**Heated orbital microplate shaker with automatic clamp**

**Who and why**
- For builders of liquid-handling robots, who buy through dealers and integrators. A robot sets a plate down; the module grips, warms and mixes it.
- About 400 a year. A premium product: reliability comes before cost, but waste shows in the price.

**Performance**
- Orbit 2 mm across, up to 3,000 rpm
- Payload, adapter included: 1,000 g to 1,000 rpm, 700 g to 2,000 rpm, 200 g to 3,000 rpm
- Heats the plate seat to 125 °C and cuts out safely even if control fails
- Clamps or releases within 5 s, holds without power, can be opened by hand
- Stops in the same place within 0.3 mm, for pipetting into 384 wells

**Fit**
- ANSI/SLAS 1 plates, 127.76 × 85.48 mm. First plate: 384-well PCR, 4.5 mm pitch. Users change the seat for other plates with hand tools.
- Gripper fingers up to 25 mm wide take the plate at mid-side and reach 10 mm below its skirt.
- At most 160 × 115 mm, 70 mm high with adapter, and 3 kg
- Held to the deck by four M4 screws from below, on 76 × 90 mm
- 24 V DC, 150 W at most, on 1.5 mm² ferrules; USB-C for data
- Status visible from across the bench

**Environment**
- Indoor laboratory, IP20. Spilled samples must not reach the heater. Wiped with disinfectant.

**Making it**
- We have CNC milling and turning, a small assembly room and an electronics bench. Suppliers cover sheet metal, moulding, casting, printing, grinding, springs, coatings, circuit boards and catalogue parts.

**Design reasoning**

**What shakes, and how hard**

A 2 mm orbit is a 1 mm throw, so the side force is mass × speed² × 1 mm. One kilogram at 1,000 rpm gives 11 N, 700 g at 2,000 rpm gives 31 N, and 200 g at 3,000 rpm gives 20 N. The middle rating governs the clamp.

The table shakes itself too. I estimate 0.69 kg with heater, clamp and adapters, which is 68 N at 3,000 rpm. That part is constant, so I cancel it with a brass half ring opposite the eccentric: ⅔ × (28³ − 10.5³) × 5.9 mm × 8.5 g/cm³ gives about 690 g mm. The payload stays unbalanced.

The motor could stand beside the shaft and drive it by belt. That takes floor the board and clamp drive need, and adds a belt that wears. A flat outrunner, 43 mm across, drives the shaft directly instead. Its rotor with counterweight weighs about 0.11 kg within 28 mm radius, so reaching 3,000 rpm in a second takes at most 0.11 × 0.028² × 314 = 0.027 N m, against 0.055 rated. A magnet in the shaft's end faces an encoder on the board below, for commutation and parking.

The eccentric carries at most 0.89 kg × 98.7 = 88 N. On a 686 bearing with a dynamic rating of about 1 kN, that is some 8,000 hours at full speed. The load turns with the shaft, so the outer rings are bonded and the inner rings slide on.

**Keeping a circling table level**

The table must circle without turning. Spring posts are the simple answer, but in 25 mm of height a 2 mm steel post bent by 1 mm sees 3 × 200,000 × 2 × 1 / 25² = 1,920 MPa, every turn. I use two idler cranks of the same throw at (±25, 28) mm from the shaft. They are not in line with it, so one is always off dead centre. A carrier 35 K warmer than at assembly grows 0.03 mm over the 37.5 mm between shaft and crank, more than the 0.02 mm fit of the pins. The cranks' upper bearings therefore sit in rubber sleeves.

The weight rolls on four 6 mm balls between flat pads. About 24 N a ball gives a contact pressure near 1,900 MPa, far beyond soft stainless steel, so the pads are hardened 100Cr6.

A tall load with its middle 42 mm above the balls rocks the table with 31 × 0.042 = 1.3 N m, and the table's own inertia adds about 0.4. Its 7 N of weight, 35 mm from the nearest tipping edge, resists only 0.25 N m. Four magnet pairs at 22 N each bring that to 95 × 0.035 = 3.3 N m. Two flanged sleeves stop the table after 0.3 mm if something does lift it.

**A clamp that travels with the plate**

A fixed fence and one jaw would be simpler, but would not centre plates of varying size. Two jaws on opposite corners, each with two pins, press all four sides with only two slides. A bronze cam with two tracks of even rise moves both by 3 mm in 20°, so they centre the plate. Open, the pin tips stand 1.4 mm clear of it.

Springs close the jaws, so power failure changes nothing. They give about 33 N a jaw on the smallest plate that the standard allows. The plate can turn as it slips and then moves up to 1.85 mm per millimetre of jaw, so its weakest direction holds 2 × 33 / 1.85 = 36 N even without friction. That exceeds the whole 31 N.

A servo on the table would add mass and more flexing wires. Mine lies in the base, and its crank pin pushes an arm of the cam. When shut, the pin stands 2.5 mm from the arm at mid-orbit, so at least 1.5 mm remains while shaking. Open, the crank is at dead centre and the springs cannot turn it. Two springs at 46 N over 8.6 mm per radian load the cam with 0.79 N m when open. The servo works hardest about half way, where the springs have eased to 36 N but the 8 mm crank's pin is only 33 mm from the cam's centre: 2 × 36 × 8.6 × 8 / 33 = 150 N mm, or 0.15 N m. I expect 0.2 with greased friction, against 0.3 rated. The acetal hand lever on the same cam needs about 18 N plus friction.

**Hot above, cool below**

The supply sets the heater: 105 W takes 4.4 A and the motor 1.3 A, together 137 W. Contact plate and adapters hold about 0.33 kg × 900 = 300 J/K, so 20 to 125 °C takes at least five minutes. The foil is bonded under a 3 mm aluminium plate with two sensors and a 160 °C thermal fuse in series. A glass-filled PPS frame and 2 mm of aerogel felt keep the heat from carrier, grease and magnets. The flat adapter squeezes a silicone gasket onto the frame's ledge and stays on when the upper adapter is changed.

Six PTFE leads cross from table to base in a loop whose tightest lead bends at 9.5 mm radius, over nine diameters. Two cores a pole share the heater current.

**Cut, not moulded**

At 400 a year I see no case for moulds or castings. Nearly everything is milled or turned; cover, mat, gasket and cam blank are laser-cut. Inside corners follow the cutters: 4.2 mm radius in the base's deep pocket, 2.2 mm in the shell's main pocket.

The base is stainless 303, which takes alcohol-based disinfectant uncoated and whose mass works against the shaking. The solid block round it, 144 × 101 × 30.9 mm, would weigh 3.6 kg, so the pocket is necessary as well as useful. Carrier, shell and adapters are aluminium, because every gram there must be balanced.

Motor, servo and cranks go into the base, and the top is built as a unit. With the cranks parked and the servo turned to shut, two rods through the lift-stop holes guide the top down against the magnets. Then come lift stops, board, plugs and cover. To service the drive, the board comes out before the second lift stop can be reached.

**Against the brief**

- Size: met, within 160 × 115 × 70 mm. The base is 144 × 101 mm, the circling platform sweeps 143.8 × 101.5 mm, and the height is 61.3 mm.
- Mass: met, at an estimated 2.47 kg with both adapters, against 3 kg.
- Orbit: met, 2 mm.
- Speed and payload: the forces above have margin; to be tested. I count the flat adapter as part of the table. The pocket adapter weighs about 120 g, which leaves 80 g for plate and samples at 3,000 rpm.
- 125 °C: enough power, as 0.012 m² of open adapter at 15 W/m²K and 105 K loses 19 W of the 105 W; evenness and the carrier's temperature, which I put near 55 °C, are to be tested. The series fuse provides the independent cut-out at 160 °C. The foil's 135 °C equals the fuse's holding limit, so the fuse must be shown to stay cooler in use.
- Clamping: 150° at the permitted 75° a second takes 2 s of the 5 s. It holds unpowered and opens by hand. Friction is to be tested.
- Stopping place: 5° of parking error moves the plate 0.09 mm, and slide and track play add to it. To be tested against 0.3 mm.
- Plates and seats: met for the standard footprint, as each pin can close 3 / √2 = 2.1 mm, more than its 1.4 mm gap; three screws release the upper adapter. The cone fit is to be tested on real plates.
- Gripper: met. The waisted sides stand 2 mm inside the plate's edge, and the hand lever lies 16 mm below the skirt, where fingers reach 10 mm. The recesses are over 30 mm wide for 25 mm fingers.
- Deck screws, USB-C and ferrules: met, with M4 threads on 76 × 90 mm, a USB-C receptacle and a 1.5 mm² terminal.
- Supply: met in steady running, with 137 W and about 1 W for the logic against 150 W. Full heat with the motor's 2.5 A peak would draw 6.9 A, so firmware must cut the heater while the motor starts.
- Status: a corner window is ready for a light on the board, which is not drawn and must be added; visibility is to be tested.
- Spills and wiping: the gasket closes the heater from above; to be tested. Liquid can still creep under the frame, so its joint with the shell needs a sealing bead, laid inside the ring of inserts and frame screws because their holes can leak too. Alcohol suits the base, but chlorine pits 303: the buyer must name the disinfectant. IP20 needs no further seal.
- Reliability: not shown beyond the eccentric bearing's 8,000 hours; flexing leads and rubber sleeves need an endurance run.
- Cost: not costed. The many small fitted pieces must be priced before release, and merged where they are waste.

The main weakness is the single counterweight. It sits about 15 mm below the table's centre of mass, so 68 N leaves a rocking couple near 1 N m. The unit must be screwed down before it shakes, and unusual loads need another weight.

design.py (build123d, millimetres) builds the pieces and their assembly, and ends with product, the parts list, where each made piece names the folder of its shop programs. Its other words: bodies: what moves as one, the first standing still; joins: how the copies of a body hold; joints: a tree, each at 0 in the pose drawn; after: joints that move first; stops: copies that meet at the end of a range; loops: pins that close a linkage; couples: gears, screws, belts and cables; followers: pushed along until they touch; springs: their two ends; cables: drawn only; order: each copy with the way it comes from, and how far; show: about six seconds of the product at work; slack: loose by nature, but captive; carries: the load of its use; yearly: how many are made in a year; spec: the ratings, loads, sizes and flows of such a product; drives: what moves each axis; tools: tool points with their payload. Part 1 of 2:

FILE: design.py
"""Heated orbital microplate shaker with an automatic clamp: 2 mm orbit, 24 V, USB."""
from functools import cache
from math import asin, atan2, cos, degrees, dist, hypot, radians, sin, sqrt, tan

from build123d import *

# Each piece has its origin on its own axis or middle; z is the height above the deck, except on standard parts and the board.


def polar(radius, angle, about=(0, 0)):
    return about[0] + radius * cos(radians(angle)), about[1] + radius * sin(radians(angle))


def turned(point, angle):
    return polar(hypot(*point), degrees(atan2(point[1], point[0])) + angle)


def four(x, y):
    return [(x, y), (-x, y), (-x, -y), (x, -y)]


def opposed(x, y):
    return [(x, y), (-x, -y)]


# ISO metric threads: pitch, tap drill, clearance hole, countersunk head
PITCH = {2: 0.4, 2.5: 0.45, 3: 0.5, 4: 0.7}
TAP_DRILL = {2: 1.6, 2.5: 2.05, 3: 2.5, 4: 3.3}
CLEAR = {2: 2.4, 2.5: 2.9, 3: 3.4}
SUNK_HEAD = {2: 4.48, 2.5: 5.6, 3: 6.72}
LEAD_IN = 0.3

# Ball bearings: bore, outside, width, outside of the inner ring
B686 = (6, 13, 5, 8.2)
B684 = (4, 9, 4, 5.6)
BOND_GAP = 0.02                              # outer rings in metal seats are set in retaining compound
SHAFT_SEAT, GUIDE_SEAT = B686[1] + BOND_GAP, B684[1] + BOND_GAP
RING_RELIEF_D, RING_RELIEF = 7, 0.5          # a shoulder touches a guide bearing's outer ring only
SLEEVE_D, SLEEVE_SEAT = 11, 10.7             # the table's guide bearings sit in rubber, so that the warm table cannot bind its three cranks

SHAKE_FORCE = 31
THROW = 1.0
PARK = 45                                    # direction of the eccentrics when parked
TABLE_AT = polar(THROW, PARK)
DIAGONAL = 45                                # jaws and connector face stand at this angle

# Base
BASE_L, BASE_W, CORNER_R = 144, 101, 3
COVER_T, BASE_TOP, STEP_TOP = 1.5, 29, 32.4
STEP = dict(length=136, width=93, land_x=46.5, land_y=29, recess=9)
PORT_CUT, PORT_TOP, PORT_WALL, PORT_BLEND = 23.5, 22.4, 1.5, 1.5
PORT_AT = (-(BASE_L - PORT_CUT) / 2, -(BASE_W - PORT_CUT) / 2)
USB_X, USB_WINDOW, USB_WINDOW_Z = -4.1, (13.2, 7), 7.4          # along the connector face
TERMINAL_X, TERMINAL_WINDOW, TERMINAL_WINDOW_Z = 9.2, (8.8, 8.6), 10.8
WINDOW_R = 1.6
RESET_X, RESET_Z, RESET_D = -40.8, 8.4, 3.4
LIGHT_Z, LIGHT_H, LIGHT_L, LIGHT_R = 7.8, 9.8, 12.6, 1.6
LIGHT_DEPTH = 6
CEILING, CAVITY_R = 23, 4.2
CAVITY = [(64, -40), (64, -22), (68, -18), (68, 16), (64, 20), (64, 40), (-26, 40), (-34, 48), (-69, 48), (-69, 35), (-62, 28), (-62, -13), (-69, -20),
          (-69, -27.9), (-48.9, -48), (-34, -48), (-26, -40)]
BOSS_R = 4.5
BOARD_SCREWS = [(-58.5, -11), (-24, -36.5), (6, -36.5), (50, 36), (-22, 36)]
COVER_SCREWS = [(-67, -6), (-67, 24), (18, 45), (18, -45), (68, 30), (68, -30)]
DECK_THREADS = [(x, y) for x in (-20, 56) for y in (-45, 45)]   # M4 on 76 x 90
COVER_HOLE, DECK_HOLE = 3.5, 4.5
BASE_THREAD = {2.5: 5.5, 3: 5, 4: 8}         # depths
WELL_FLOOR, WELL_D = 26, 57.5                # room for the counterweight

# The table rolls on four greased balls, each between two hardened pads; the ball circles at half the throw inside its cage
PADS = opposed(44, 33) + opposed(59, -38.5)
PAD_D, PAD_H, PAD_Z, PAD_SEAT, BALL_D = 8, 2, 24, 8.05, 6
BALL_Z = PAD_Z + PAD_H
UPPER_PAD_Z = BALL_Z + BALL_D
CAGE_SEAT, CAGE_D, CAGE_BORE, CAGE_TOP = 12, 12.05, BALL_D + THROW + 0.2, 31.5
MAGNETS, MAGNET_D, MAGNET_H, GLUE_GAP = opposed(51.5, -7.5) + opposed(45.5, -35.5), 12, 4, 0.1   # 22 N a pair
# Two flanged sleeves hang from the table through wide holes in the base; they touch nothing until it is lifted by LIFT
LIFT_STOPS, LIFT = [(53, 11), (-45, -5)], 0.3
STOP_D, STOP_FLANGE_D, STOP_Z, STOP_FLANGE_TOP = 5, 11, 25, 26.5
STOP_HOLE, STOP_ROOM = (d + 2 * THROW + 1 for d in (STOP_D, STOP_FLANGE_D))

# Shaker drive
MOUNT_D, MOUNT_T, MOUNT_PCD, SPIGOT_D, TUBE_D = 35, 3, 28.5, 20, 17
MOUNT_SCREWS = [polar(MOUNT_PCD / 2, a) for a in (0, 120, 240)]
TUBE_Z, TUBE_TOP, LIP_D, SEAT_PLAY = 12, 28, 11, 0.04
LOWER_BEARING_Z, UPPER_BEARING_Z = 12.8, 23
SPACER_BORE, SPACER_D, SPACER_H = 6.1, 8, UPPER_BEARING_Z - LOWER_BEARING_Z - B686[2]   # between the inner rings
WAVE_SPRING = (10.6, 12.7, SPACER_H)         # between the outer rings: bore, outside, fitted height
STATOR_Z, STATOR_H, STATOR_D, STATOR_SHOULDER = 12.8, 5, 36.4, 19
BELL_Z, BELL_T, BELL_TOP, BELL_D, RING_D, RING_BORE = 8.8, 1.5, 17.8, 43, 40, 37
BELL_LEDGE_D, BELL_HUB_D, BELL_HUB_TOP, BELL_BORE = 38, 11, 11.6, 5.97
JOURNAL_D, SHOULDER_D, FLANGE_D, FLANGE_Z, FLANGE_TOP = 5.995, 8, 19, 28.5, 30.5   # g5: the load turns with the shaft, so it is the outer rings that are fast
SHAFT_Z, ENCODER_MAGNET = 8.2, (4, 2)
WEIGHT_R, WEIGHT_HUB_R, WEIGHT_Z = 28, 10.5, 26.5                # balances the table with both adapters, 690 g mm
WEIGHT_BORE, WEIGHT_SCREWS = 8, opposed(0, 6.8)
TABLE_BEARING_Z = 33.5
COGS = [(-25, 28), (25, 28)]
COG_Z, COG_CLEAR_D, COG_COLLAR_D, COG_COLLAR_TOP, COG_BEARING_Z = 24, 8, 5.5, 32.6, 34.2
SLIP, END_FLOAT, CRANK_NOSE = 0.02, 0.2, 0.8   # play and lead-in of a pin that lifts out of its bearing
# From below, a flat on each cog's tail and a pin through base and counterweight hold all three cranks parked while the table is set on.
TAIL_Z, TAIL_FLAT, TAIL_HOLE = 20.5, 1.2, 4.6
RIGGING_R, RIGGING_D = 24.5, 3

# Platform
TABLE_Z, FLOOR_Z, DECK_Z, SHELL_TOP = 33, 35, 40.3, 42
SHELL = dict(length=141.8, width=99.5, land_x=40.5, land_y=26.5, recess=9)
SHELL_WALL, SHELL_EDGE, NEST_PLAY, NEST_R = 1.5, 0.4, 0.15, 2.2
SLOT_L, SLOT_H, SLOT_Z = 32, 3.8, 38.3
CARRIER_END = 60.5                           # along the jaws
BOSS_D, BOSS_TOP = 17, 39.8                  # the cam's pivot
DECK_ACCESS_W = 5.5
CAM_KEEPERS, CAM_KEEPER_D, CAM_KEEPER_Z = opposed(12, -9), 5, 37.1
BEARING_KEEPER_D, BEARING_KEEPER_Z = 9.4, COG_BEARING_Z + B684[2] + 0.1
LIGHTENING = [(-35.5, 14, 14, 15), (-51, 21.5, 10, 10), (0, 31.5, 34, 10), (-23, -29, 13, 13)]   # pockets in the carrier

# Clamp; u runs along a jaw toward the middle, v across it
CORNER_U = -(SHELL["length"] + SHELL["width"]) / 2 / sqrt(2)
JAW_V = (SHELL["length"] - SHELL["width"]) / 2 / sqrt(2)
JAW_W, JAW_TOP, JAW_PLAY, JAW_BACK, DECK_EDGE = 18, 40.2, 0.2, -64, -67.5
STROKE = 3
BAR_V, BLOCK_U, BLOCK_V, SLIDE_PLAY = (12.2, 20.2), (-36, -28), 6.7, 0.05
NOSE_Z, NOSE_R, FOLLOWER = 37.2, 3.2, (-16, -2)
DOWEL_D, DOWEL_SEAT, RELIEF_R = 3, 2.98, 1.6
FOLLOWER_D, FOLLOWER_SEAT, FOLLOWER_L, FOLLOWER_Z = 2.5, 2.48, 5, 35.15
ROLLER_D, ROLLER_BORE, ROLLER_H = 5, 2.53, 2.1
# 33 N a jaw on an ANSI/SLAS 1 plate, 46 N open; even without friction it takes 36 N across the plate to wedge them open
SPRING_D, SPRING_WIRE, SPRING_COILS, SPRING_FITTED, SPRING_FREE, SPRING_V = 5, 0.9, 17, 20, 28, 9.4
SPRING_SEAT = BLOCK_U[0] - SPRING_FITTED
PIN_U, PIN_GAP, PIN_D, PIN_NECK_D, PIN_TIP_D = -72.9, 14, 4, 2.6, 3.6
PIN_FLATS_Z, PIN_SHOULDER, PIN_FLARE_Z, PIN_TOP, PIN_FLATS, PIN_EDGE = 45, 49.8, 52.5, 59.7, 3, 0.6
PIN_THREAD, PIN_RELIEF, PIN_ROOT_D = 5, 1.3, 1.9                # M2.5
PINS = [(PIN_U, JAW_V + side * PIN_GAP / 2) for side in (-1, 1)]
CAM_R, CAM_TOP, CAM_SWING, CAM_PLAY, TRACK_W = 21, 37, 20, 0.06, ROLLER_D + 0.06
OVERTRAVEL = 1.5                             # degrees of track beyond open, so that the servo never pushes against the stop
JAW_RATE = STROKE / CAM_SWING
LEVER_ANGLE = -90 - CAM_SWING / 2
LEVER_Z, LEVER_TOP, LEVER_ROOT, LEVER_WIDEST, LEVER_W, LEVER_TIP, LEVER_TIP_R = 36.7, 39.7, 15.5, 34, 11.6, 44, 4.2
LEVER_HOLLOW, LEVER_RIM, LEVER_EDGE = 0.8, 1.7, 0.4
LEVER_SCREWS, LEVER_HEAD_Z, LEVER_REBATE, TONGUE_W = (19, 27), 39, 32, 9
SCREW_PATHS = [(polar(r, LEVER_ANGLE - OVERTRAVEL), polar(r, LEVER_ANGLE + CAM_SWING)) for r in LEVER_SCREWS]   # relieved below, open to the driver above
TIP_RELIEF_W, TIP_RELIEF_Z = 3, 34.5

# Clamp servo
SERVO_AT, CRANK_R, CRANK_SWING = (35.5, -21.5), 8, 150
SERVO_L, SERVO_W, SERVO_Z, SERVO_TOP, SERVO_OFFSET, SERVO_PLAY = 23, 12, 6, 28, 6, 0.3
EAR_T, EAR_W, EAR_GAP = 1.5, 5, 27.5
SERVO_MID = (SERVO_AT[0] + SERVO_OFFSET, SERVO_AT[1])
SERVO_LEAD, SERVO_LEAD_D, SERVO_LEAD_Z, LEAD_NOTCH = (SERVO_MID[0] - 3, SERVO_MID[1] + SERVO_W / 2), 1.8, 7.2, (4.6, 8)
SERVO_SCREWS = [(SERVO_MID[0] + side * EAR_GAP / 2, SERVO_MID[1]) for side in (-1, 1)]
CRANK_Z, CRANK_T, CRANK_HUB_R, CRANK_END_R, CRANK_PIN_L = 29.4, 3, 4.2, 3, 8
SPLINE_TEETH, SPLINE_D, CRANK_WASHER = 25, (5, 4.5), (2.7, 6, 0.5)   # the servo's 25T spline: tips and roots
OUTPUT_D, OUTPUT_TOP, OUTPUT_THREAD = 6, CRANK_Z + CRANK_T - 0.2, 6
# Open, the crank stands at dead centre to the cam's arm, so the springs cannot turn it.
ARM_ANGLE = degrees(atan2(SERVO_AT[1] - TABLE_AT[1], SERVO_AT[0] - TABLE_AT[0]) - asin(CRANK_R / dist(SERVO_AT, TABLE_AT)))
CRANK_OPEN = ARM_ANGLE - 90
ARM_L, WING_R, WING_ANGLE = 43.5, 40.5, CAM_SWING + 3   # the wing behind the arm covers the crank pin wherever it stands, so the table cannot seat with the pin behind

# Heater and adapters
FRAME_L, FRAME_W, FRAME_CHAMFER, FRAME_TOP = 122, 78, 7.2, 50
FLAT_L, FLAT_W, PLATE_R, PLATE_PLAY = 110, 74, 3, 0.2
PLATE_L, PLATE_W = 104, 68
PLATE_Z, CONTACT_Z, FLAT_TOP, ADAPTER_TOP = 44.3, 47.3, 54.2, 61.3
FRAME_PAD, PLATE_SCREWS, PLATE_HEAD_Z = 9, four(47.5, 29.5), 42.5   # through the contact plate into the flat adapter; the heads stand clear of the shell
FLAT_THREAD = 4.2
GASKET_T, GASKET_W, LEDGE_Z = 2, 2.2, 45.6   # 30 Shore A, squeezed 15 % under the flat adapter's rim, it keeps spills out of the heater
HOLE_X, FRAME_COUNTERBORE, FRAME_HEAD_Z = 58, 4.3, 47.5
FRAME_SCREWS = four(HOLE_X, 15)
ADAPTER_Y, ADAPTER_MOUTH = 28, 3.9
INSERT_D, INSERT_TOP, INSERT_HEAD, INSERT_HEAD_Z = 3.5, 49, (4.6, 0.6), 43.3   # set from below: the screw draws its head against 6 mm of frame
INSERT_SEAT = INSERT_HEAD[0] + 0.1
ADAPTER_THREADS = [(x, y) for x in (-HOLE_X, HOLE_X) for y in (-ADAPTER_Y, 0, ADAPTER_Y)]
ADAPTER_SCREWS = [(-HOLE_X, ADAPTER_Y), *opposed(HOLE_X, ADAPTER_Y)]
FOIL_T, MAT_T = 0.3, 2
SENSORS, SENSOR, GROOVE_W = [(0, 0), (0, 4)], (5, 2.2, 1.5), 2.5
RECESS_AT, RECESS, RECESS_TOP, MAT_WINDOW = (36, 3.5), (20, 20, RELIEF_R), PLATE_Z + SENSOR[2], (26, 23, 2)   # for thermal fuse and leads
GROOVES = [((x - SENSOR[0] / 2, y), (RECESS_AT[0] - RECESS[0] / 4, y)) for x, y in SENSORS]
FUSE_AT, FUSE, LINK_D = (35.5, 9.7), (7, 6.6, 2.7), 1.5   # a link of 0.5 mm2 joins fuse and foil
ADAPTER_L, ADAPTER_W = 108.8, 73
WELL_PITCH, WELL_COLUMNS, WELL_ROWS = 4.5, 24, 16               # ANSI/SLAS 4, 384 wells
POCKET_MOUTH, POCKET_DEPTH, WELL_CONE = 3.6, 5.4, 17.5          # the cone of a 384-well PCR plate
POCKET_FLOOR_D = POCKET_MOUTH - 2 * POCKET_DEPTH * tan(radians(WELL_CONE / 2))
LUG_TOP, LUG_X, LUG_W, LUG_R = 56.2, 61.4, 9, 2.5
TAB_X, TAB_Y, TAB_CHAMFER, TAB_START = 63.1, 42, 5.8, (47, 25)   # just inside the ANSI/SLAS 1 plate, 127.76 x 85.48

# Board and wiring
BOARD_Z, BOARD_T = 4.2, 1.6
BOARD_TOP = BOARD_Z + BOARD_T
BOARD = [(26, -39.4), (26, 23), (63.4, 23), (63.4, 37), (61, 39.4), (-26.2, 39.4), (-34.2, 47.4), (-66, 47.4), (-68.4, 45),
         (-68.4, 35.4), (-61.4, 28.4), (-61.4, -13.4), (-68.4, -20.4), (-68.4, -27.6), (-48.6, -47.4), (-34.2, -47.4), (-26.2, -39.4)]
BOARD_HOLE, PORT_SETBACK = 2.7, 1.9
TERMINAL_W, TERMINAL_L, POLE_GAP, BUTTON, BUTTON_Z = 7.4, 14.4, 3.5, (2.9, 4, 2.4), 5.8
TERMINAL_PINS = (3.7, 11.9)                  # behind the mouth, two solder pins a pole as on the Phoenix SPT 1,5-H-3,5
ENTRY_Z, ENTRY_D, ENTRY_MOUTH, PROBE_Z, PROBE_R = 3.9, 2.2, 3, 1, 0.8
HEADERS = {                                  # mouth, direction, width, depth, height
    "Heater": ((33, 23), 0, 12.4, 11.5, 6.1),                   # JST XH, 4 poles
    "Sensor": ((45.5, 23), 0, 9.9, 7.6, 4.8),                   # JST PH, 4 poles
    "Servo": ((57, 23), 0, 9.9, 7.6, 4.8),                      # JST PH, 4 poles
    "Motor": ((26, -32.5), 90, 9.9, 11.5, 6.1)}                 # JST XH, 3 poles
PLUG_OUT, PLUG_IN, PLUG_GRIP, HEADER_WALL = 2.5, 5, 0.04, 0.8
# Six fine-stranded leads in PTFE, side by side, swing in a loop of 70 to 90 mm between the table's grommet and the base's clamp, at over nine diameters' radius.
LEAD_PITCH, HARNESS_AT, HARNESS_HEADING, DROP_R, LOOP_R = 1.2, (39, -2), 120, 13, 12.5
LEAD_PLACES = [(k - 2.5) * LEAD_PITCH for k in range(6)]        # from the outside of the loop: two sensor pairs, four heater cores
GROMMET, GROMMET_NECK, GROMMET_LIP = (13.4, 7.4, NEST_R), (12.4, 6.4, RELIEF_R), 0.6   # the plugs pass the opening before the slit grommet goes in
GROMMET_GRIP, LEAD_HOLE, SLIT = 0.2, 0.9, 0.1
WINDOW_AT, HARNESS_WINDOW = polar(2.5, HARNESS_HEADING, HARNESS_AT), (13.4, 13.4, 3.2)
LOOP_AT = polar(LOOP_R, HARNESS_HEADING - 90, polar(DROP_R, HARNESS_HEADING, HARNESS_AT))
CLAMP_AT, CLAMP, CLAMP_TOP, CLAMP_T, CLAMP_GROOVE = (LOOP_AT[0] + LOOP_R, -2), (19, 6, 1), 20, 3, (7.4, 0.8)
CLAMP_SCREWS = [(CLAMP_AT[0] + side * 6.5, CLAMP_AT[1]) for side in (-1, 1)]
LEAD_D, LEAD_ANGLE, LEAD_R, LEAD_GROOVE = 1, -58, 31, (4, 0.8)  # the motor's three leads
LEAD_CLAMP_W, LEAD_CLAMP_T, LEAD_CLAMP_ENDS = 7, 2.5, [(LEAD_R, -5), (LEAD_R, 2)]
LEAD_SCREW = turned(LEAD_CLAMP_ENDS[0], LEAD_ANGLE)

UP = (Align.CENTER, Align.CENTER, Align.MIN)
PORT_FACE = Plane((*PORT_AT, 0), x_dir=(1, -1, 0), z_dir=(-1, -1, 0))


# ---- Shared features

def level(z):
    return Plane.XY.offset(z)


def rounds(points, d, z0, z1, mode=Mode.ADD):
    with Locations(*[(x, y, z0) for x, y in points]):
        Cylinder(d / 2, z1 - z0, align=UP, mode=mode)


def holes(points, d, z0, z1):
    rounds(points, d, min(z0, z1), max(z0, z1), Mode.SUBTRACT)


def sinks(points, d, mouth, z, way):
    """90 degree countersinks from mouth down to d in the face at z; way is +1 if they open upward."""
    depth = (mouth - d) / 2
    with Locations(*[(x, y, z - way * depth / 2) for x, y in points]):
        Cone(*(d / 2, mouth / 2)[::way], depth, mode=Mode.SUBTRACT)


def sunk_mouth(size, depth):
    """The mouth of a countersink that sets the head so far below the face."""
    return SUNK_HEAD[size] + 2 * depth


def seats(points, d, face, floor):
    """Bores with a lead-in chamfer."""
    holes(points, d, face, floor)
    sinks(points, d, d + 2 * LEAD_IN, face, 1 if face > floor else -1)


def pilot_depth(size, depth):
    return depth + 3 * PITCH[size]


def blind_threads(points, size, face, depth=None):
    """Tapped from below, over a deeper pilot hole."""
    depth = depth or BASE_THREAD[size]
    holes(points, size, face, face + depth)
    holes(points, TAP_DRILL[size], face, face + pilot_depth(size, depth))


def section(points):
    """The half section of a turned piece, from (radius, z) corners."""
    with BuildSketch(Plane.XZ) as sketch:
        Polygon(*points, align=None)
    return sketch.sketch


def slot_between(a, b, width):
    SlotCenterPoint((Vector(a) + Vector(b)) / 2, b, width)


def rounded_in(sketch, radius):
    """A pocket's outline as a cutter of that radius leaves it."""
    return offset(offset(sketch, -radius, mode=Mode.PRIVATE), radius, mode=Mode.PRIVATE)


def waisted(length, width, land_x, land_y, recess, inset=0, end=None, radius=CORNER_R):
    """Four corner lands with a gripper recess between each pair; end cuts off the two jaw corners."""
    x, y = length / 2, width / 2
    quarter = [(x - recess, land_y - recess), (x, land_y), (x, y), (land_x, y), (land_x - recess, y - recess)]
    half = quarter + [(-a, b) for a, b in reversed(quarter)]
    with BuildSketch() as sketch:
        Polygon(*half, *[(-a, -b) for a, b in half], align=None)
        if inset:
            offset(amount=-inset, kind=Kind.INTERSECTION)
        if end:
            Rectangle(2 * end, 2 * length, rotation=DIAGONAL, mode=Mode.INTERSECT)
        fillet(sketch.vertices(), radius)
    return sketch.sketch


def footprint(port=True):
    """The base's outline, with or without the cut connector corner."""
    x, y = BASE_L / 2, BASE_W / 2
    with BuildSketch() as sketch:
        RectangleRounded(BASE_L, BASE_W, CORNER_R)
        if port:
            Polygon((-x, -y), (PORT_CUT - x, -y), (-x, PORT_CUT - y), align=None, mode=Mode.SUBTRACT)
            fillet(sketch.vertices().sort_by_distance((-x, -y))[:2], PORT_BLEND)
    return sketch.sketch


def cavity(bosses=(), pad=False):
    with BuildSketch() as sketch:
        Polygon(*CAVITY, align=None)
        if pad:
            add(clamp_pad(), mode=Mode.SUBTRACT)
        if bosses:
            with Locations(*bosses):
                Circle(BOSS_R, mode=Mode.SUBTRACT)
    return rounded_in(sketch.sketch, CAVITY_R)


def light_outline(gap=0):
    """The status window's wedge, on the base's -x face."""
    y = BASE_W / 2
    with BuildSketch(Plane.YZ.offset(-BASE_L / 2)) as sketch:
        Polygon((y - LIGHT_L, LIGHT_Z), (y, LIGHT_Z), (y, LIGHT_Z + LIGHT_H), align=None)
        fillet(sketch.vertices().sort_by(Axis.X)[0], LIGHT_R)
        if gap:
            offset(amount=-gap, kind=Kind.INTERSECTION)
    return sketch.sketch


def fan(centre, radius, start, sweep, margin):
    """The room that an arm sweeps, with a margin all round."""
    with BuildSketch() as sketch:
        with BuildLine():
            arc = CenterArc(centre, radius, start, sweep)
            Polyline(arc @ 1, centre, arc @ 0)
        make_face()
        offset(amount=margin)
    return sketch.sketch


def crank_room(margin):
    return fan(SERVO_AT, CRANK_R, CRANK_OPEN - CRANK_SWING, CRANK_SWING, margin)


def across_leads(centre, size, grow=0):
    """A rounded opening that lies along the row of leads."""
    with BuildSketch() as sketch:
        with Locations(centre):
            RectangleRounded(size[0] + grow, size[1] + grow, size[2] + grow / 2, rotation=HARNESS_HEADING - 90)
    return sketch.sketch


def clamp_pad():
    """Hangs from the ceiling and runs into the wall; the leads are clamped against it."""
    with BuildSketch() as sketch:
        with Locations((CLAMP_AT[0] - CLAMP[0] / 2, CLAMP_AT[1])):
            RectangleRounded(2 * CLAMP[0], *CLAMP[1:], align=(Align.MIN, Align.CENTER))
    return sketch.sketch


def heater_outline(gap=0):
    """The opening between the frame's four corner pads."""
    length, width = PLATE_L + 2 * PLATE_PLAY, PLATE_W + 2 * PLATE_PLAY
    with BuildSketch() as sketch:
        Rectangle(length - 2 * gap, width - 2 * (FRAME_PAD + gap))
        Rectangle(length - 2 * (FRAME_PAD + gap), width - 2 * gap)
        fillet(sketch.vertices(), NEST_R)
    return sketch.sketch


# ---- Base

def make_base():
    with BuildPart() as base:
        extrude(level(COVER_T) * footprint(), PORT_TOP - COVER_T)
        extrude(level(PORT_TOP) * footprint(port=False), BASE_TOP - PORT_TOP)
        extrude(level(BASE_TOP) * waisted(**STEP), STEP_TOP - BASE_TOP)
        # Room for board and motor, with bosses for the board
        extrude(level(COVER_T) * cavity(), BOARD_TOP - COVER_T, dir=(0, 0, 1), mode=Mode.SUBTRACT)
        extrude(level(BOARD_TOP) * cavity(BOARD_SCREWS), CLAMP_TOP - BOARD_TOP, dir=(0, 0, 1), mode=Mode.SUBTRACT)
        extrude(level(CLAMP_TOP) * cavity(BOARD_SCREWS, pad=True), CEILING - CLAMP_TOP, dir=(0, 0, 1), mode=Mode.SUBTRACT)
        blind_threads(BOARD_SCREWS, 2.5, BOARD_TOP)
        blind_threads(COVER_SCREWS, 2.5, COVER_T)
        sinks(COVER_SCREWS, 2.5, COVER_HOLE, COVER_T, -1)
        blind_threads(DECK_THREADS, 4, COVER_T)
        blind_threads(CLAMP_SCREWS, 3, CLAMP_TOP)
        blind_threads([LEAD_SCREW], 3, CEILING)
        # Well for the counterweight, the crank and the servo's ears
        with BuildSketch(level(WELL_FLOOR)):
            Circle(WELL_D / 2)
            add(crank_room(CRANK_HUB_R + 0.6))
            slot_between((0, 0), SERVO_AT, SERVO_W)
            slot_between(*SERVO_SCREWS, EAR_W + 4 * SERVO_PLAY)
        extrude(amount=STEP_TOP - WELL_FLOOR, mode=Mode.SUBTRACT)
        with BuildSketch(level(CEILING)):
            with Locations(SERVO_MID):
                RectangleRounded(SERVO_L + 2 * SERVO_PLAY, SERVO_W + 2 * SERVO_PLAY, NEST_R)
            with Locations(SERVO_LEAD):
                RectangleRounded(*LEAD_NOTCH, NEST_R)
            add(across_leads(WINDOW_AT, HARNESS_WINDOW))
        extrude(amount=STEP_TOP - CEILING, mode=Mode.SUBTRACT)
        holes(SERVO_SCREWS, 2, CEILING, WELL_FLOOR)
        seats([(0, 0)], SPIGOT_D, CEILING, WELL_FLOOR)
        holes(MOUNT_SCREWS, CLEAR[3], CEILING, WELL_FLOOR)
        sinks(MOUNT_SCREWS, CLEAR[3], SUNK_HEAD[3], WELL_FLOOR, 1)
        holes([polar(-RIGGING_R, PARK)], RIGGING_D, CEILING, WELL_FLOOR)
        # Seats of the guide bearings, ball supports and magnets, and room for the lift stops
        seats(COGS, GUIDE_SEAT, STEP_TOP, COG_Z)
        holes(COGS, RING_RELIEF_D, COG_Z - RING_RELIEF, COG_Z)
        holes(COGS, TAIL_HOLE, CEILING, COG_Z)
        seats(PADS, CAGE_SEAT, STEP_TOP, BALL_Z)
        seats(PADS, PAD_SEAT, BALL_Z, PAD_Z)
        holes(LIFT_STOPS, STOP_ROOM, CEILING, STOP_FLANGE_TOP + LIFT)
        holes(LIFT_STOPS, STOP_HOLE, CEILING, STEP_TOP)
        seats(MAGNETS, MAGNET_D + GLUE_GAP, STEP_TOP, STEP_TOP - MAGNET_H)
        # Windows for USB and supply, the reset hole and the notch of the status light
        with BuildSketch(PORT_FACE):
            with Locations((USB_X, USB_WINDOW_Z)):
                RectangleRounded(*USB_WINDOW, WINDOW_R)
            with Locations((TERMINAL_X, TERMINAL_WINDOW_Z)):
                RectangleRounded(*TERMINAL_WINDOW, WINDOW_R)
        extrude(amount=-2 * PORT_WALL, mode=Mode.SUBTRACT)
        with Locations(Plane((RESET_X, -BASE_W / 2, RESET_Z), z_dir=(0, -1, 0))):
            Hole(RESET_D / 2, 4)
        extrude(light_outline(), LIGHT_DEPTH, dir=(1, 0, 0), mode=Mode.SUBTRACT)
    return base.part


def make_bottom_cover():
    with BuildPart() as cover:
        extrude(footprint(), COVER_T)
        holes(COVER_SCREWS, COVER_HOLE, 0, COVER_T)
        sinks(COVER_SCREWS, COVER_HOLE, SUNK_HEAD[2.5], 0, -1)
        holes(DECK_THREADS, DECK_HOLE, 0, COVER_T)
    return cover.part


def make_light_window():
    with BuildPart() as window:
        extrude(light_outline(GLUE_GAP / 2), LIGHT_DEPTH, dir=(1, 0, 0))
        extrude(footprint(), BASE_TOP, mode=Mode.INTERSECT)
    return window.part


def make_thrust_pad():
    """A flat race, hardened and ground on both faces."""
    with BuildPart() as pad:
        rounds([(0, 0)], PAD_D, 0, PAD_H)
        chamfer(pad.edges().filter_by(GeomType.CIRCLE), LEAD_IN)
    return pad.part


def make_ball_cage():
    """Keeps a ball and its grease on the lower pad, and the pad in its seat."""
    with BuildPart() as cage:
        rounds([(0, 0)], CAGE_D, BALL_Z, CAGE_TOP)
        chamfer(cage.edges().sort_by(Axis.Z)[0], LEAD_IN)
        holes([(0, 0)], CAGE_BORE, BALL_Z, CAGE_TOP)
    return cage.part


def make_lift_stop():
    with BuildPart() as stop:
        rounds([(0, 0)], STOP_FLANGE_D, STOP_Z, STOP_FLANGE_TOP)
        rounds([(0, 0)], STOP_D, STOP_FLANGE_TOP, TABLE_Z)
        holes([(0, 0)], CLEAR[3], STOP_Z, TABLE_Z)
    return stop.part


def make_cable_clamp():
    """Squeezes the six leads by a fifth against the base's pad."""
    bottom, width, depth = CLAMP_TOP - CLAMP_T, *CLAMP_GROOVE
    with BuildPart() as clamp:
        with BuildSketch(level(bottom)):
            RectangleRounded(*CLAMP)
        extrude(amount=CLAMP_T)
        with Locations((0, 0, CLAMP_TOP - depth)):
            Box(width, CLAMP[1], depth, align=UP, mode=Mode.SUBTRACT)
        holes([(x - CLAMP_AT[0], 0) for x, _ in CLAMP_SCREWS], CLEAR[3], bottom, CLAMP_TOP)
    return clamp.part


def make_lead_clamp():
    """Holds the motor's leads against the ceiling, clear of the rotor."""
    with BuildPart() as clamp:
        with BuildSketch(level(CEILING - LEAD_CLAMP_T)):
            slot_between(*LEAD_CLAMP_ENDS, LEAD_CLAMP_W)
        extrude(amount=LEAD_CLAMP_T)
        with Locations((LEAD_R, 0, CEILING - LEAD_GROOVE[1])):
            Box(LEAD_CLAMP_W, *LEAD_GROOVE, align=UP, mode=Mode.SUBTRACT)
        holes(LEAD_CLAMP_ENDS[:1], CLEAR[3], CEILING - LEAD_CLAMP_T, CEILING)
    return clamp.part


def board_outline():
    with BuildSketch() as sketch:
        Polygon(*BOARD, align=None)
        fillet(sketch.vertices(), 1)
    return sketch.sketch


def make_control_board():
    with BuildPart() as board:
        extrude(board_outline(), BOARD_T, dir=(0, 0, 1))
        holes(BOARD_SCREWS, BOARD_HOLE, 0, BOARD_T)
    return board.part


# ---- Shaker drive

def make_motor_mount():
    seat, tube, spigot, c = SHAFT_SEAT / 2, (TUBE_D - SEAT_PLAY) / 2, (SPIGOT_D - SEAT_PLAY) / 2, LEAD_IN
    flange_z, stator_top = CEILING - MOUNT_T, STATOR_Z + STATOR_H
    with BuildPart() as mount:
        revolve(section([(LIP_D / 2, TUBE_Z), (tube - c, TUBE_Z), (tube, TUBE_Z + c), (tube, stator_top), (STATOR_SHOULDER / 2, stator_top),
                         (STATOR_SHOULDER / 2, flange_z), (MOUNT_D / 2, flange_z), (MOUNT_D / 2, CEILING), (spigot, CEILING),
                         (spigot, TUBE_TOP - c), (spigot - c, TUBE_TOP), (seat + c, TUBE_TOP), (seat, TUBE_TOP - c),
                         (seat, LOWER_BEARING_Z), (LIP_D / 2, LOWER_BEARING_Z)]))
        holes(MOUNT_SCREWS, 3, flange_z, CEILING)
    return mount.part


def make_bearing_spacer():
    """The bell's press ends on it and the inner rings, against the shaft's shoulder, so none of it passes through the balls."""
    with BuildPart() as spacer:
        rounds([(0, 0)], SPACER_D, UPPER_BEARING_Z - SPACER_H, UPPER_BEARING_Z)
        seats([(0, 0)], SPACER_BORE, UPPER_BEARING_Z, UPPER_BEARING_Z - SPACER_H)
    return spacer.part


def make_eccentric_shaft():
    """The eccentric lies toward +x; its land pilots the counterweight."""
    with BuildPart() as shaft:
        rounds([(0, 0)], JOURNAL_D, SHAFT_Z, TUBE_TOP)
        rounds([(0, 0)], SHOULDER_D, TUBE_TOP, FLANGE_Z)
        rounds([(0, 0)], FLANGE_D, FLANGE_Z, FLANGE_TOP)
        rounds([(THROW, 0)], WEIGHT_BORE - SEAT_PLAY, FLANGE_TOP, TABLE_BEARING_Z - END_FLOAT)
        rounds([(THROW, 0)], B686[0] - SLIP, TABLE_BEARING_Z - END_FLOAT, TABLE_BEARING_Z + B686[2])
        chamfer(shaft.edges().sort_by(Axis.Z)[0], LEAD_IN)
        chamfer(shaft.edges().sort_by(Axis.Z)[-1], CRANK_NOSE)
        holes([(0, 0)], ENCODER_MAGNET[0] + GLUE_GAP, SHAFT_Z, SHAFT_Z + ENCODER_MAGNET[1])
        holes(WEIGHT_SCREWS, 2, FLANGE_Z, FLANGE_TOP)
    return shaft.part


def make_rotor_bell():
    with BuildPart() as bell:
        rounds([(0, 0)], BELL_D, BELL_Z, BELL_TOP)
        seats([(0, 0)], RING_D + GLUE_GAP / 2, BELL_TOP, STATOR_Z)
        holes([(0, 0)], BELL_LEDGE_D, BELL_Z + BELL_T, STATOR_Z)
        rounds([(0, 0)], BELL_HUB_D, BELL_Z, BELL_HUB_TOP)
        rounds([(0, 0)], B686[3], BELL_Z, LOWER_BEARING_Z)
        seats([(0, 0)], BELL_BORE, LOWER_BEARING_Z, BELL_Z)
    return bell.part


def make_counterweight():
    with BuildPart() as weight:
        with BuildSketch(level(WEIGHT_Z)):
            Circle(WEIGHT_R)
            Rectangle(WEIGHT_R, 2 * WEIGHT_R, align=(Align.MAX, Align.CENTER), mode=Mode.INTERSECT)
        extrude(amount=STEP_TOP - WEIGHT_Z)
        holes([(0, 0)], 2 * WEIGHT_HUB_R, WEIGHT_Z, FLANGE_TOP)
        rounds([(0, 0)], 2 * WEIGHT_HUB_R, FLANGE_TOP, STEP_TOP)
        seats([(THROW, 0)], WEIGHT_BORE, FLANGE_TOP, STEP_TOP)
        holes(WEIGHT_SCREWS, CLEAR[2], FLANGE_TOP, STEP_TOP)
        sinks(WEIGHT_SCREWS, CLEAR[2], SUNK_HEAD[2], STEP_TOP, 1)
        holes([(-RIGGING_R, 0)], RIGGING_D, WEIGHT_Z, STEP_TOP)
    return weight.part


def make_guide_cog():
    """An idler crank with the shaft's throw; it drops into its bearings and keeps the table from turning."""
    collar_z = COG_Z + 2 * B684[2]
    with BuildPart() as cog:
        rounds([(0, 0)], B684[0] - SLIP, TAIL_Z, collar_z)
        rounds([(0, 0)], COG_COLLAR_D, collar_z, COG_COLLAR_TOP)
        rounds([(THROW, 0)], COG_COLLAR_D, COG_COLLAR_TOP, COG_BEARING_Z - END_FLOAT)
        rounds([(THROW, 0)], B684[0] - SLIP, COG_BEARING_Z - END_FLOAT, COG_BEARING_Z + B684[2])
        chamfer(cog.edges().sort_by(Axis.Z)[0], LEAD_IN)
        chamfer(cog.edges().sort_by(Axis.Z)[-1], CRANK_NOSE)
        with Locations((TAIL_FLAT, 0, TAIL_Z)):
            Box(B684[0], B684[0], CEILING - TAIL_Z, align=(Align.MIN, Align.CENTER, Align.MIN), mode=Mode.SUBTRACT)
    return cog.part


# ---- Clamp; tracks, rollers, pivot, slides and crank pin are greased with PFPE grease, good to 250 C

def spline(play=0):
    return [polar((SPLINE_D[k % 2] + play) / 2, 180 * k / SPLINE_TEETH) for k in range(2 * SPLINE_TEETH)]


def make_servo_crank():
    with BuildPart() as crank:
        with BuildSketch(level(CRANK_Z)):
            Circle(CRANK_HUB_R)
            SlotCenterPoint((CRANK_R / 2, 0), (CRANK_R, 0), 2 * CRANK_END_R)
            Polygon(*spline(SEAT_PLAY), align=None, mode=Mode.SUBTRACT)
        extrude(amount=CRANK_T)
        holes([(CRANK_R, 0)], DOWEL_SEAT, CRANK_Z, CRANK_Z + CRANK_T)
    return crank.part


def track(jaw):
    """A cam track of even rise: where the follower lies at the open stop, half way and shut."""
    return [turned((FOLLOWER[0] + angle * JAW_RATE, FOLLOWER[1]), jaw - angle) for angle in (-OVERTRAVEL, CAM_SWING / 2, CAM_SWING)]


JAWS = (DIAGONAL, DIAGONAL + 180)
CAM_SCREWS = [polar(r, LEVER_ANGLE) for r in LEVER_SCREWS]


def wing_outline():
    """The cam's arm, whose straight edge the crank pin pushes, and the wing behind it."""
    edge = -DOWEL_D / 2
    corners = [(0, edge), polar(WING_R, -WING_ANGLE), polar(ARM_L, -WING_ANGLE / 2), (ARM_L, edge)]
    with BuildSketch() as sketch:
        Polygon(*[turned(p, ARM_ANGLE) for p in corners], align=None)
    return sketch.sketch


def make_follower_roller():
    with BuildPart() as roller:
        rounds([(0, 0)], ROLLER_D, FLOOR_Z, FLOOR_Z + ROLLER_H)
        chamfer(roller.edges().sort_by(Axis.Z)[-1], LEAD_IN / 2)
        holes([(0, 0)], ROLLER_BORE, FLOOR_Z, FLOOR_Z + ROLLER_H)
    return roller.part


def make_cam_plate():
    """Drawn open. One arm takes the lever, the servo's crank pin pushes the other."""
    with BuildPart() as cam:
        with BuildSketch(level(FLOOR_Z)):
            Circle(CAM_R)
            slot_between(*CAM_SCREWS, TONGUE_W)
            add(wing_outline())
            for jaw in JAWS:
                SlotArc(Edge.make_three_point_arc(*track(jaw)), TRACK_W, mode=Mode.SUBTRACT)
        extrude(amount=CAM_TOP - FLOOR_Z)
        holes([(0, 0)], BOSS_D, FLOOR_Z, CAM_TOP)
        holes(CAM_SCREWS, 2, FLOOR_Z, CAM_TOP)
    return cam.part


def lever_outline(inset=0):
    with BuildSketch() as sketch:
        with BuildLine():
            Polyline((LEVER_TIP, LEVER_TIP_R), (LEVER_WIDEST, LEVER_W / 2), (LEVER_ROOT, 4), (LEVER_ROOT, -4), (LEVER_WIDEST, -LEVER_W / 2), (LEVER_TIP, -LEVER_TIP_R))
            ThreePointArc((LEVER_TIP, -LEVER_TIP_R), (LEVER_TIP + LEVER_TIP_R - 0.5, 0), (LEVER_TIP, LEVER_TIP_R))
        make_face()
        if inset:
            offset(amount=-inset)
            with Locations((LEVER_WIDEST, 0)):
                Rectangle(LEVER_TIP, LEVER_TIP, align=(Align.MIN, Align.CENTER), mode=Mode.INTERSECT)
            fillet(sketch.vertices().group_by(Axis.X)[0], RELIEF_R)
    return sketch.sketch


def make_hand_lever():
    screws = [(r, 0) for r in LEVER_SCREWS]
    with BuildPart() as lever:
        extrude(level(LEVER_Z) * lever_outline(), LEVER_TOP - LEVER_Z, dir=(0, 0, 1))
        chamfer(lever.edges().group_by(Axis.Z)[-1], LEVER_EDGE)
        extrude(level(LEVER_TOP) * lever_outline(LEVER_RIM), LEVER_HOLLOW, dir=(0, 0, -1), mode=Mode.SUBTRACT)   # finger hollow
        with Locations((0, 0, LEVER_Z)):     # seat on the cam
            Box(2 * LEVER_REBATE, 2 * LEVER_W, CAM_TOP - LEVER_Z, align=UP, mode=Mode.SUBTRACT)
        holes(screws, CLEAR[2], CAM_TOP, LEVER_TOP)
        sinks(screws, CLEAR[2], sunk_mouth(2, LEVER_TOP - LEVER_HEAD_Z), LEVER_TOP, 1)
    return lever.part


def nose_outline():
    """The slide's inner end, which reaches over the cam to the follower."""
    with BuildSketch() as sketch:
        Polygon((BLOCK_U[1], BLOCK_V), polar(NOSE_R, 235, FOLLOWER), polar(NOSE_R, 30, FOLLOWER), (BLOCK_U[1], BAR_V[1]), align=None)
        with Locations(FOLLOWER):
            Circle(NOSE_R)
    return sketch.sketch


def make_jaw():
    """Jaw and slide in one; it closes toward +x."""
    side = JAW_W / 2
    with BuildPart() as jaw:
        with BuildSketch(level(TABLE_Z)) as head:
            Polygon((CORNER_U, JAW_V), (CORNER_U + side, JAW_V - side), (JAW_BACK, JAW_V - side), (JAW_BACK, JAW_V + side), (CORNER_U + side, JAW_V + side), align=None)
            corners = head.vertices().group_by(Axis.X)
            fillet(corners[0] + corners[1], CORNER_R)
        extrude(amount=JAW_TOP - TABLE_Z)
        # Slide with the spring's seat
        with BuildSketch(level(FLOOR_Z)):
            Polygon((JAW_BACK, BAR_V[0]), (BLOCK_U[0], BAR_V[0]), (BLOCK_U[0], BLOCK_V), (BLOCK_U[1], BLOCK_V), (BLOCK_U[1], BAR_V[1]), (JAW_BACK, BAR_V[1]), align=None)
            with Locations((BLOCK_U[0] - RELIEF_R, BAR_V[0]), (JAW_BACK + RELIEF_R, BAR_V[0]), (JAW_BACK + RELIEF_R, BAR_V[1])):
                Circle(RELIEF_R, mode=Mode.SUBTRACT)
        extrude(amount=JAW_TOP - FLOOR_Z)
        extrude(level(NOSE_Z) * nose_outline(), JAW_TOP - NOSE_Z, dir=(0, 0, 1))
        holes([FOLLOWER], FOLLOWER_SEAT, NOSE_Z, JAW_TOP)
        holes(PINS, 2.5, TABLE_Z, JAW_TOP)
    return jaw.part


def make_clamp_pin():
    """Flared, so that it draws the plate down; flats for a 3 mm spanner."""
    foot, relief, root = JAW_TOP - PIN_THREAD, JAW_TOP - PIN_RELIEF, PIN_ROOT_D / 2
    with BuildPart() as pin:
        revolve(section([(0, foot), (root, foot), (1.25, foot + LEAD_IN), (1.25, relief), (root, relief), (root, JAW_TOP), (PIN_D / 2, JAW_TOP),
                         (PIN_D / 2, PIN_SHOULDER), (PIN_NECK_D / 2, PIN_SHOULDER), (PIN_NECK_D / 2, PIN_FLARE_Z), (PIN_TIP_D / 2, PIN_TOP - PIN_EDGE),
                         (PIN_TIP_D / 2, PIN_TOP), (0, PIN_TOP)]))
        fillet(pin.edges().sort_by(Axis.Z)[-1], PIN_EDGE)
        with Locations(*[(0, side * (PIN_FLATS + 1) / 2, PIN_FLATS_Z) for side in (-1, 1)]):
            Box(PIN_D, 1, PIN_SHOULDER - PIN_FLATS_Z, align=UP, mode=Mode.SUBTRACT)
    return pin.part


def make_closing_spring():
    with BuildPart() as spring:
        rounds([(0, 0)], SPRING_D, 0, SPRING_FITTED)
        holes([(0, 0)], SPRING_D - 2 * SPRING_WIRE, 0, SPRING_FITTED)
    return spring.part


# ---- Platform

def slide_channel():
    """Guide and spring pocket of one jaw, opening into the cam's room."""
    low, high, wide = BAR_V[0] - SLIDE_PLAY, BAR_V[1] + SLIDE_PLAY, BLOCK_V - SLIDE_PLAY
    with BuildSketch() as sketch:
        Polygon((JAW_BACK, low), (SPRING_SEAT, low), (SPRING_SEAT, wide), (BLOCK_U[1] - 1, wide), (-18, -5), (0, 0), (0, high), (JAW_BACK, high), align=None)
        with Locations((SPRING_SEAT + RELIEF_R, wide)):
            Circle(RELIEF_R)
    return sketch.sketch


def make_carrier():
    """Carries bearings, cam and slides under the shell."""
    with BuildPart() as carrier:
        extrude(level(TABLE_Z) * waisted(**SHELL, inset=SHELL_WALL + NEST_PLAY, end=CARRIER_END, radius=NEST_R), DECK_Z - TABLE_Z)
        with BuildSketch(level(FLOOR_Z)):
            Circle(CAM_R + 1.5)
            add(fan((0, 0), LEVER_TIP, LEVER_ANGLE - OVERTRAVEL, CAM_SWING + OVERTRAVEL, LEVER_W / 2 + 1))
            add(fan((0, 0), ARM_L - 1, LEVER_ANGLE, ARM_ANGLE + CAM_SWING - 1 - LEVER_ANGLE, 2.5))
            for jaw in JAWS:
                add(slide_channel().rotate(Axis.Z, jaw))
            for x, y, length, width in LIGHTENING:
                with Locations((x, y)):
                    RectangleRounded(length, width, CORNER_R)
        extrude(amount=DECK_Z - FLOOR_Z, mode=Mode.SUBTRACT)
        rounds([(0, 0)], BOSS_D - CAM_PLAY, FLOOR_Z, BOSS_TOP)
        with BuildSketch(level(TIP_RELIEF_Z)):
            for ends in SCREW_PATHS:
                slot_between(*ends, TIP_RELIEF_W)
        extrude(amount=FLOOR_Z - TIP_RELIEF_Z, mode=Mode.SUBTRACT)
        extrude(level(TABLE_Z) * crank_room(CRANK_WASHER[1] / 2 + THROW + 0.4), DECK_Z - TABLE_Z, dir=(0, 0, 1), mode=Mode.SUBTRACT)
        seats([(0, 0)], SHAFT_SEAT, TABLE_Z, TABLE_BEARING_Z + B686[2])
        holes([(0, 0)], LIP_D, TABLE_Z, DECK_Z)
        seats(COGS, SLEEVE_SEAT, DECK_Z, COG_BEARING_Z)
        holes(COGS, COG_CLEAR_D, TABLE_Z, DECK_Z)
        seats(MAGNETS, MAGNET_D + GLUE_GAP, TABLE_Z, TABLE_Z + MAGNET_H)
        seats(PADS, PAD_SEAT, TABLE_Z, UPPER_PAD_Z + PAD_H)
        extrude(level(TABLE_Z) * across_leads(HARNESS_AT, GROMMET), DECK_Z - TABLE_Z, mode=Mode.SUBTRACT)
        holes(LIFT_STOPS, 3, TABLE_Z, DECK_Z)
        holes(FRAME_SCREWS, 2, TABLE_Z, DECK_Z)
    return carrier.part


def jaw_notch(back):
    with BuildSketch() as sketch:
        for jaw in JAWS:
            with Locations(turned((back, JAW_V), jaw)):
                Rectangle(30, JAW_W + 2 * JAW_PLAY, rotation=jaw, align=(Align.MAX, Align.CENTER))
    return sketch.sketch


def make_platform_shell():
    with BuildPart() as shell:
        extrude(level(TABLE_Z) * waisted(**SHELL), SHELL_TOP - TABLE_Z)
        chamfer(shell.edges().group_by(Axis.Z)[-1], SHELL_EDGE)
        extrude(level(TABLE_Z) * waisted(**SHELL, inset=SHELL_WALL, end=CARRIER_END + NEST_PLAY, radius=NEST_R), DECK_Z - TABLE_Z, mode=Mode.SUBTRACT)
        extrude(level(TABLE_Z) * jaw_notch(-CARRIER_END + 1), DECK_Z - TABLE_Z, mode=Mode.SUBTRACT)
        extrude(level(TABLE_Z) * jaw_notch(DECK_EDGE), SHELL_TOP - TABLE_Z, mode=Mode.SUBTRACT)
        rounds(CAM_KEEPERS, CAM_KEEPER_D, CAM_KEEPER_Z, DECK_Z)   # keep the cam down
        rounds(COGS, BEARING_KEEPER_D, BEARING_KEEPER_Z, DECK_Z)   # shut in the guide bearings' outer rings
        holes(COGS, RING_RELIEF_D, BEARING_KEEPER_Z, BEARING_KEEPER_Z + RING_RELIEF)
        with BuildSketch(Plane.XZ.offset(SHELL["width"] / 2 - SHELL["recess"])):
            with Locations((0, SLOT_Z)):
                SlotOverall(SLOT_L, SLOT_H)
        extrude(amount=-2 * SHELL_WALL, mode=Mode.SUBTRACT)
        holes(FRAME_SCREWS, CLEAR[2], DECK_Z, SHELL_TOP)
        with BuildSketch(level(DECK_Z)):     # the lever's screws are reached wherever the cam stands
            for ends in SCREW_PATHS:
                slot_between(*ends, DECK_ACCESS_W)
            add(across_leads(HARNESS_AT, GROMMET_NECK))
        extrude(amount=SHELL_TOP - DECK_Z, mode=Mode.SUBTRACT)
    return shell.part

def make_heater_frame():
    with BuildPart() as frame:
        with BuildSketch(level(SHELL_TOP)) as outline:
            Rectangle(FRAME_L, FRAME_W)
            chamfer(outline.vertices(), FRAME_CHAMFER)
        extrude(amount=FRAME_TOP - SHELL_TOP)
        for length, width, floor in ((FLAT_L, FLAT_W, LEDGE_Z), (PLATE_L, PLATE_W, PLATE_Z)):
            with BuildSketch(level(floor)):
                RectangleRounded(length + 2 * PLATE_PLAY, width + 2 * PLATE_PLAY, NEST_R)
            extrude(amount=FRAME_TOP - floor, mode=Mode.SUBTRACT)
        extrude(level(SHELL_TOP) * heater_outline(), PLATE_Z - SHELL_TOP, mode=Mode.SUBTRACT)
        holes(FRAME_SCREWS, CLEAR[2], SHELL_TOP, FRAME_TOP)
        holes(FRAME_SCREWS, FRAME_COUNTERBORE, FRAME_HEAD_Z, FRAME_TOP)
        holes(ADAPTER_THREADS, INSERT_D, SHELL_TOP, FRAME_TOP)
        sinks(ADAPTER_THREADS, INSERT_D, ADAPTER_MOUTH, FRAME_TOP, 1)
        holes(ADAPTER_THREADS, INSERT_SEAT, SHELL_TOP, INSERT_HEAD_Z + INSERT_HEAD[1])
        holes(PLATE_SCREWS, CLEAR[2], SHELL_TOP, PLATE_Z)
        sinks(PLATE_SCREWS, CLEAR[2], sunk_mouth(2, PLATE_HEAD_Z - SHELL_TOP), SHELL_TOP, -1)
    return frame.part


def make_spill_gasket():
    with BuildPart() as gasket:
        with BuildSketch(level(LEDGE_Z)):
            RectangleRounded(FLAT_L, FLAT_W, PLATE_R)
            RectangleRounded(FLAT_L - 2 * GASKET_W, FLAT_W - 2 * GASKET_W, NEST_R, mode=Mode.SUBTRACT)
        extrude(amount=GASKET_T)
    return gasket.part


def make_insulating_mat():
    with BuildPart() as mat:
        with BuildSketch(level(SHELL_TOP)):
            add(heater_outline(0.3))
            with Locations(RECESS_AT):
                RectangleRounded(*MAT_WINDOW, mode=Mode.SUBTRACT)
        extrude(amount=MAT_T)
    return mat.part


def make_contact_plate():
    """The heated surface; two grooves and a recess underneath take the sensors and the thermal fuse."""
    with BuildPart() as plate:
        with BuildSketch(level(PLATE_Z)):
            RectangleRounded(PLATE_L, PLATE_W, PLATE_R)
        extrude(amount=CONTACT_Z - PLATE_Z)
        with BuildSketch(level(PLATE_Z)):
            for ends in GROOVES:
                slot_between(*ends, GROOVE_W)
            with Locations(RECESS_AT):
                RectangleRounded(*RECESS)
        extrude(amount=RECESS_TOP - PLATE_Z, mode=Mode.SUBTRACT)
        holes(PLATE_SCREWS, CLEAR[2], PLATE_Z, CONTACT_Z)
    return plate.part


def make_flat_adapter():
    """Screwed down from below, it stays on under the other adapters."""
    with BuildPart() as adapter:
        with BuildSketch(level(CONTACT_Z)):
            RectangleRounded(FLAT_L, FLAT_W, PLATE_R)
        extrude(amount=FLAT_TOP - CONTACT_Z)
        chamfer(adapter.edges().group_by(Axis.Z)[-1], LEAD_IN)
        blind_threads(PLATE_SCREWS, 2, CONTACT_Z, FLAT_THREAD)
    return adapter.part


def make_pocket_adapter():
    """For 384-well PCR plates; two corner tabs carry the plate's skirt where the pins press."""
    x, y = TAB_START
    tab = [(x, y), (TAB_X, y), (TAB_X, TAB_Y - TAB_CHAMFER), (TAB_X - TAB_CHAMFER, TAB_Y), (x, TAB_Y)]
    with BuildPart() as adapter:
        with BuildSketch(level(FLAT_TOP)):
            RectangleRounded(ADAPTER_L, ADAPTER_W, PLATE_R)
        extrude(amount=ADAPTER_TOP - FLAT_TOP)
        chamfer(adapter.edges().group_by(Axis.Z)[-1], LEAD_IN)
        with BuildSketch(level(FLAT_TOP)):
            RectangleRounded(ADAPTER_L, ADAPTER_W, PLATE_R)
            Polygon(*tab, align=None)
            Polygon(*[(-a, -b) for a, b in tab], align=None)
            with Locations((-LUG_X, ADAPTER_Y)):
                RectangleRounded(2 * LUG_W, LUG_W, LUG_R, align=(Align.MIN, Align.CENTER))
            offset(amount=NEST_R)
            offset(amount=-NEST_R)
        extrude(amount=LUG_TOP - FLAT_TOP)
        holes(ADAPTER_SCREWS, CLEAR[2.5], FLAT_TOP, LUG_TOP)
        sinks(ADAPTER_SCREWS, CLEAR[2.5], SUNK_HEAD[2.5], LUG_TOP, 1)
        with Locations((0, 0, ADAPTER_TOP - POCKET_DEPTH)), GridLocations(WELL_PITCH, WELL_PITCH, WELL_COLUMNS, WELL_ROWS):
            Cone(POCKET_FLOOR_D / 2, POCKET_MOUTH / 2, POCKET_DEPTH, align=UP, mode=Mode.SUBTRACT)
    return adapter.part


# ---- Bought parts

def hex_socket(key, z, depth):
    with BuildSketch(level(z)) as sketch:
        RegularPolygon(key / 2, 6, major_radius=False)
    extrude(sketch.sketch, -depth, mode=Mode.SUBTRACT)


@cache
def make_sunk_screw(size, length):
    head = SUNK_HEAD[size] / 2
    with BuildPart() as screw:
        revolve(section([(0, 0), (0, -length), (size / 2, -length), (size / 2, size / 2 - head), (head, 0)]))
        hex_socket({2: 1.3, 2.5: 1.5, 3: 2}[size], 0, 0.4 * size)
    return screw.part


@cache
def make_cap_screw(size, length):
    head, key = {2: (3.8, 1.5), 3: (5.5, 2.5)}[size]
    with BuildPart() as screw:
        rounds([(0, 0)], size, -length, 0)
        rounds([(0, 0)], head, 0, size)
        hex_socket(key, size, 0.55 * size)
    return screw.part


@cache
def make_dome_screw(size, length):
    """ISO 7045 pan head in M2, ISO 7380 button head above."""
    head, height, key = {2: (4, 1.6, 1.5), 2.5: (4.7, 1.4, 1.5), 3: (5.7, 1.65, 2)}[size]
    with BuildPart() as screw:
        rounds([(0, 0)], size, -length, 0)
        rounds([(0, 0)], head, 0, height)
        fillet(screw.edges().sort_by(Axis.Z)[-1], 0.6 * height)
        hex_socket(key, height, 0.8)
    return screw.part


def make_round(d, length):
    """A dowel or a disc magnet."""
    with BuildPart() as part:
        rounds([(0, 0)], d, 0, length)
        chamfer(part.edges().filter_by(GeomType.CIRCLE), 0.2)
    return part.part


def make_ring(bore, outside, width):
    with BuildPart() as ring:
        rounds([(0, 0)], outside, 0, width)
        holes([(0, 0)], bore, 0, width)
    return ring.part


def make_insert():
    """As set: its knurl, 3.9 across, has melted into the bore."""
    with BuildPart() as insert:
        rounds([(0, 0)], INSERT_D, INSERT_HEAD_Z, INSERT_TOP)
        rounds([(0, 0)], INSERT_HEAD[0], INSERT_HEAD_Z, INSERT_HEAD_Z + INSERT_HEAD[1])
        holes([(0, 0)], 2.5, INSERT_HEAD_Z, INSERT_TOP)
    return insert.part


def make_ball():
    with BuildPart() as ball:
        Sphere(BALL_D / 2)
    return ball.part


def make_inner_ring(bearing):
    return make_ring(bearing[0], bearing[3], bearing[2])


def make_outer_ring(bearing):
    return make_ring(bearing[3] + 0.4, bearing[1], bearing[2])


def make_stator():
    """Twelve wound teeth."""
    with BuildPart() as stator:
        with BuildSketch(level(STATOR_Z)):
            Circle(STATOR_D / 2)
            with PolarLocations(STATOR_D / 2, 12, 15):
                Rectangle(14, 1.4, mode=Mode.SUBTRACT)
        extrude(amount=STATOR_H)
        with Locations((0, 0, STATOR_Z + STATOR_H / 2)), PolarLocations(13.9, 12):
            Box(5.8, 4.8, STATOR_H + 3)
        holes([(0, 0)], TUBE_D, STATOR_Z, STATOR_Z + STATOR_H)
    return stator.part


def make_servo_case():
    with BuildPart() as case:
        with BuildSketch(level(SERVO_Z)):
            with Locations((SERVO_OFFSET, 0)):
                RectangleRounded(SERVO_L, SERVO_W, 2)
        extrude(amount=SERVO_TOP - SERVO_Z)
        with BuildSketch(level(WELL_FLOOR)):
            with Locations((SERVO_OFFSET, 0)):
                SlotCenterToCenter(EAR_GAP, EAR_W)
                with GridLocations(EAR_GAP, 0, 2, 1):
                    Circle(1.1, mode=Mode.SUBTRACT)
        extrude(amount=EAR_T)
        holes([(0, 0)], OUTPUT_D + SEAT_PLAY, SERVO_TOP - OUTPUT_D, SERVO_TOP)
    return case.part


def make_servo_output():
    with BuildPart() as output:
        rounds([(0, 0)], OUTPUT_D, SERVO_TOP - OUTPUT_D, CRANK_Z)
        with BuildSketch(level(CRANK_Z)):
            Polygon(*spline(), align=None)
        extrude(amount=OUTPUT_TOP - CRANK_Z)
        holes([(0, 0)], 2.5, OUTPUT_TOP - OUTPUT_THREAD, OUTPUT_TOP)
    return output.part


def make_heater_foil():
    with BuildPart() as foil:
        with BuildSketch(level(PLATE_Z - FOIL_T)):
            add(heater_outline(1))
            with Locations(RECESS_AT):
                RectangleRounded(*RECESS, mode=Mode.SUBTRACT)
        extrude(amount=FOIL_T)
    return foil.part


def make_block(size):
    """A sensor or a thermal fuse."""
    with BuildPart() as block:
        Box(*size, align=UP)
    return block.part


def make_grommet():
    """Slit to go round the finished harness; its opening squeezes it shut on the leads, and its lip snaps over the shell."""
    top, row = SHELL_TOP + GROMMET_LIP, HARNESS_HEADING - 90
    with BuildPart() as grommet:
        extrude(level(TABLE_Z) * across_leads((0, 0), GROMMET, GROMMET_GRIP), DECK_Z - TABLE_Z)
        extrude(level(DECK_Z) * across_leads((0, 0), GROMMET_NECK), SHELL_TOP - DECK_Z)
        extrude(level(SHELL_TOP) * across_leads((0, 0), GROMMET), GROMMET_LIP)
        holes([polar(place, row) for place in LEAD_PLACES], LEAD_HOLE, TABLE_Z, top)
        with Locations(at(polar(LEAD_PLACES[0], row), TABLE_Z, row)):
            Box(GROMMET[0], SLIT, top - TABLE_Z, align=(Align.MIN, Align.CENTER, Align.MIN), mode=Mode.SUBTRACT)
    return grommet.part


# Connectors stand on z = 0 with their mouth at y = 0, facing -y.
BACK = (Align.CENTER, Align.MIN, Align.MIN)
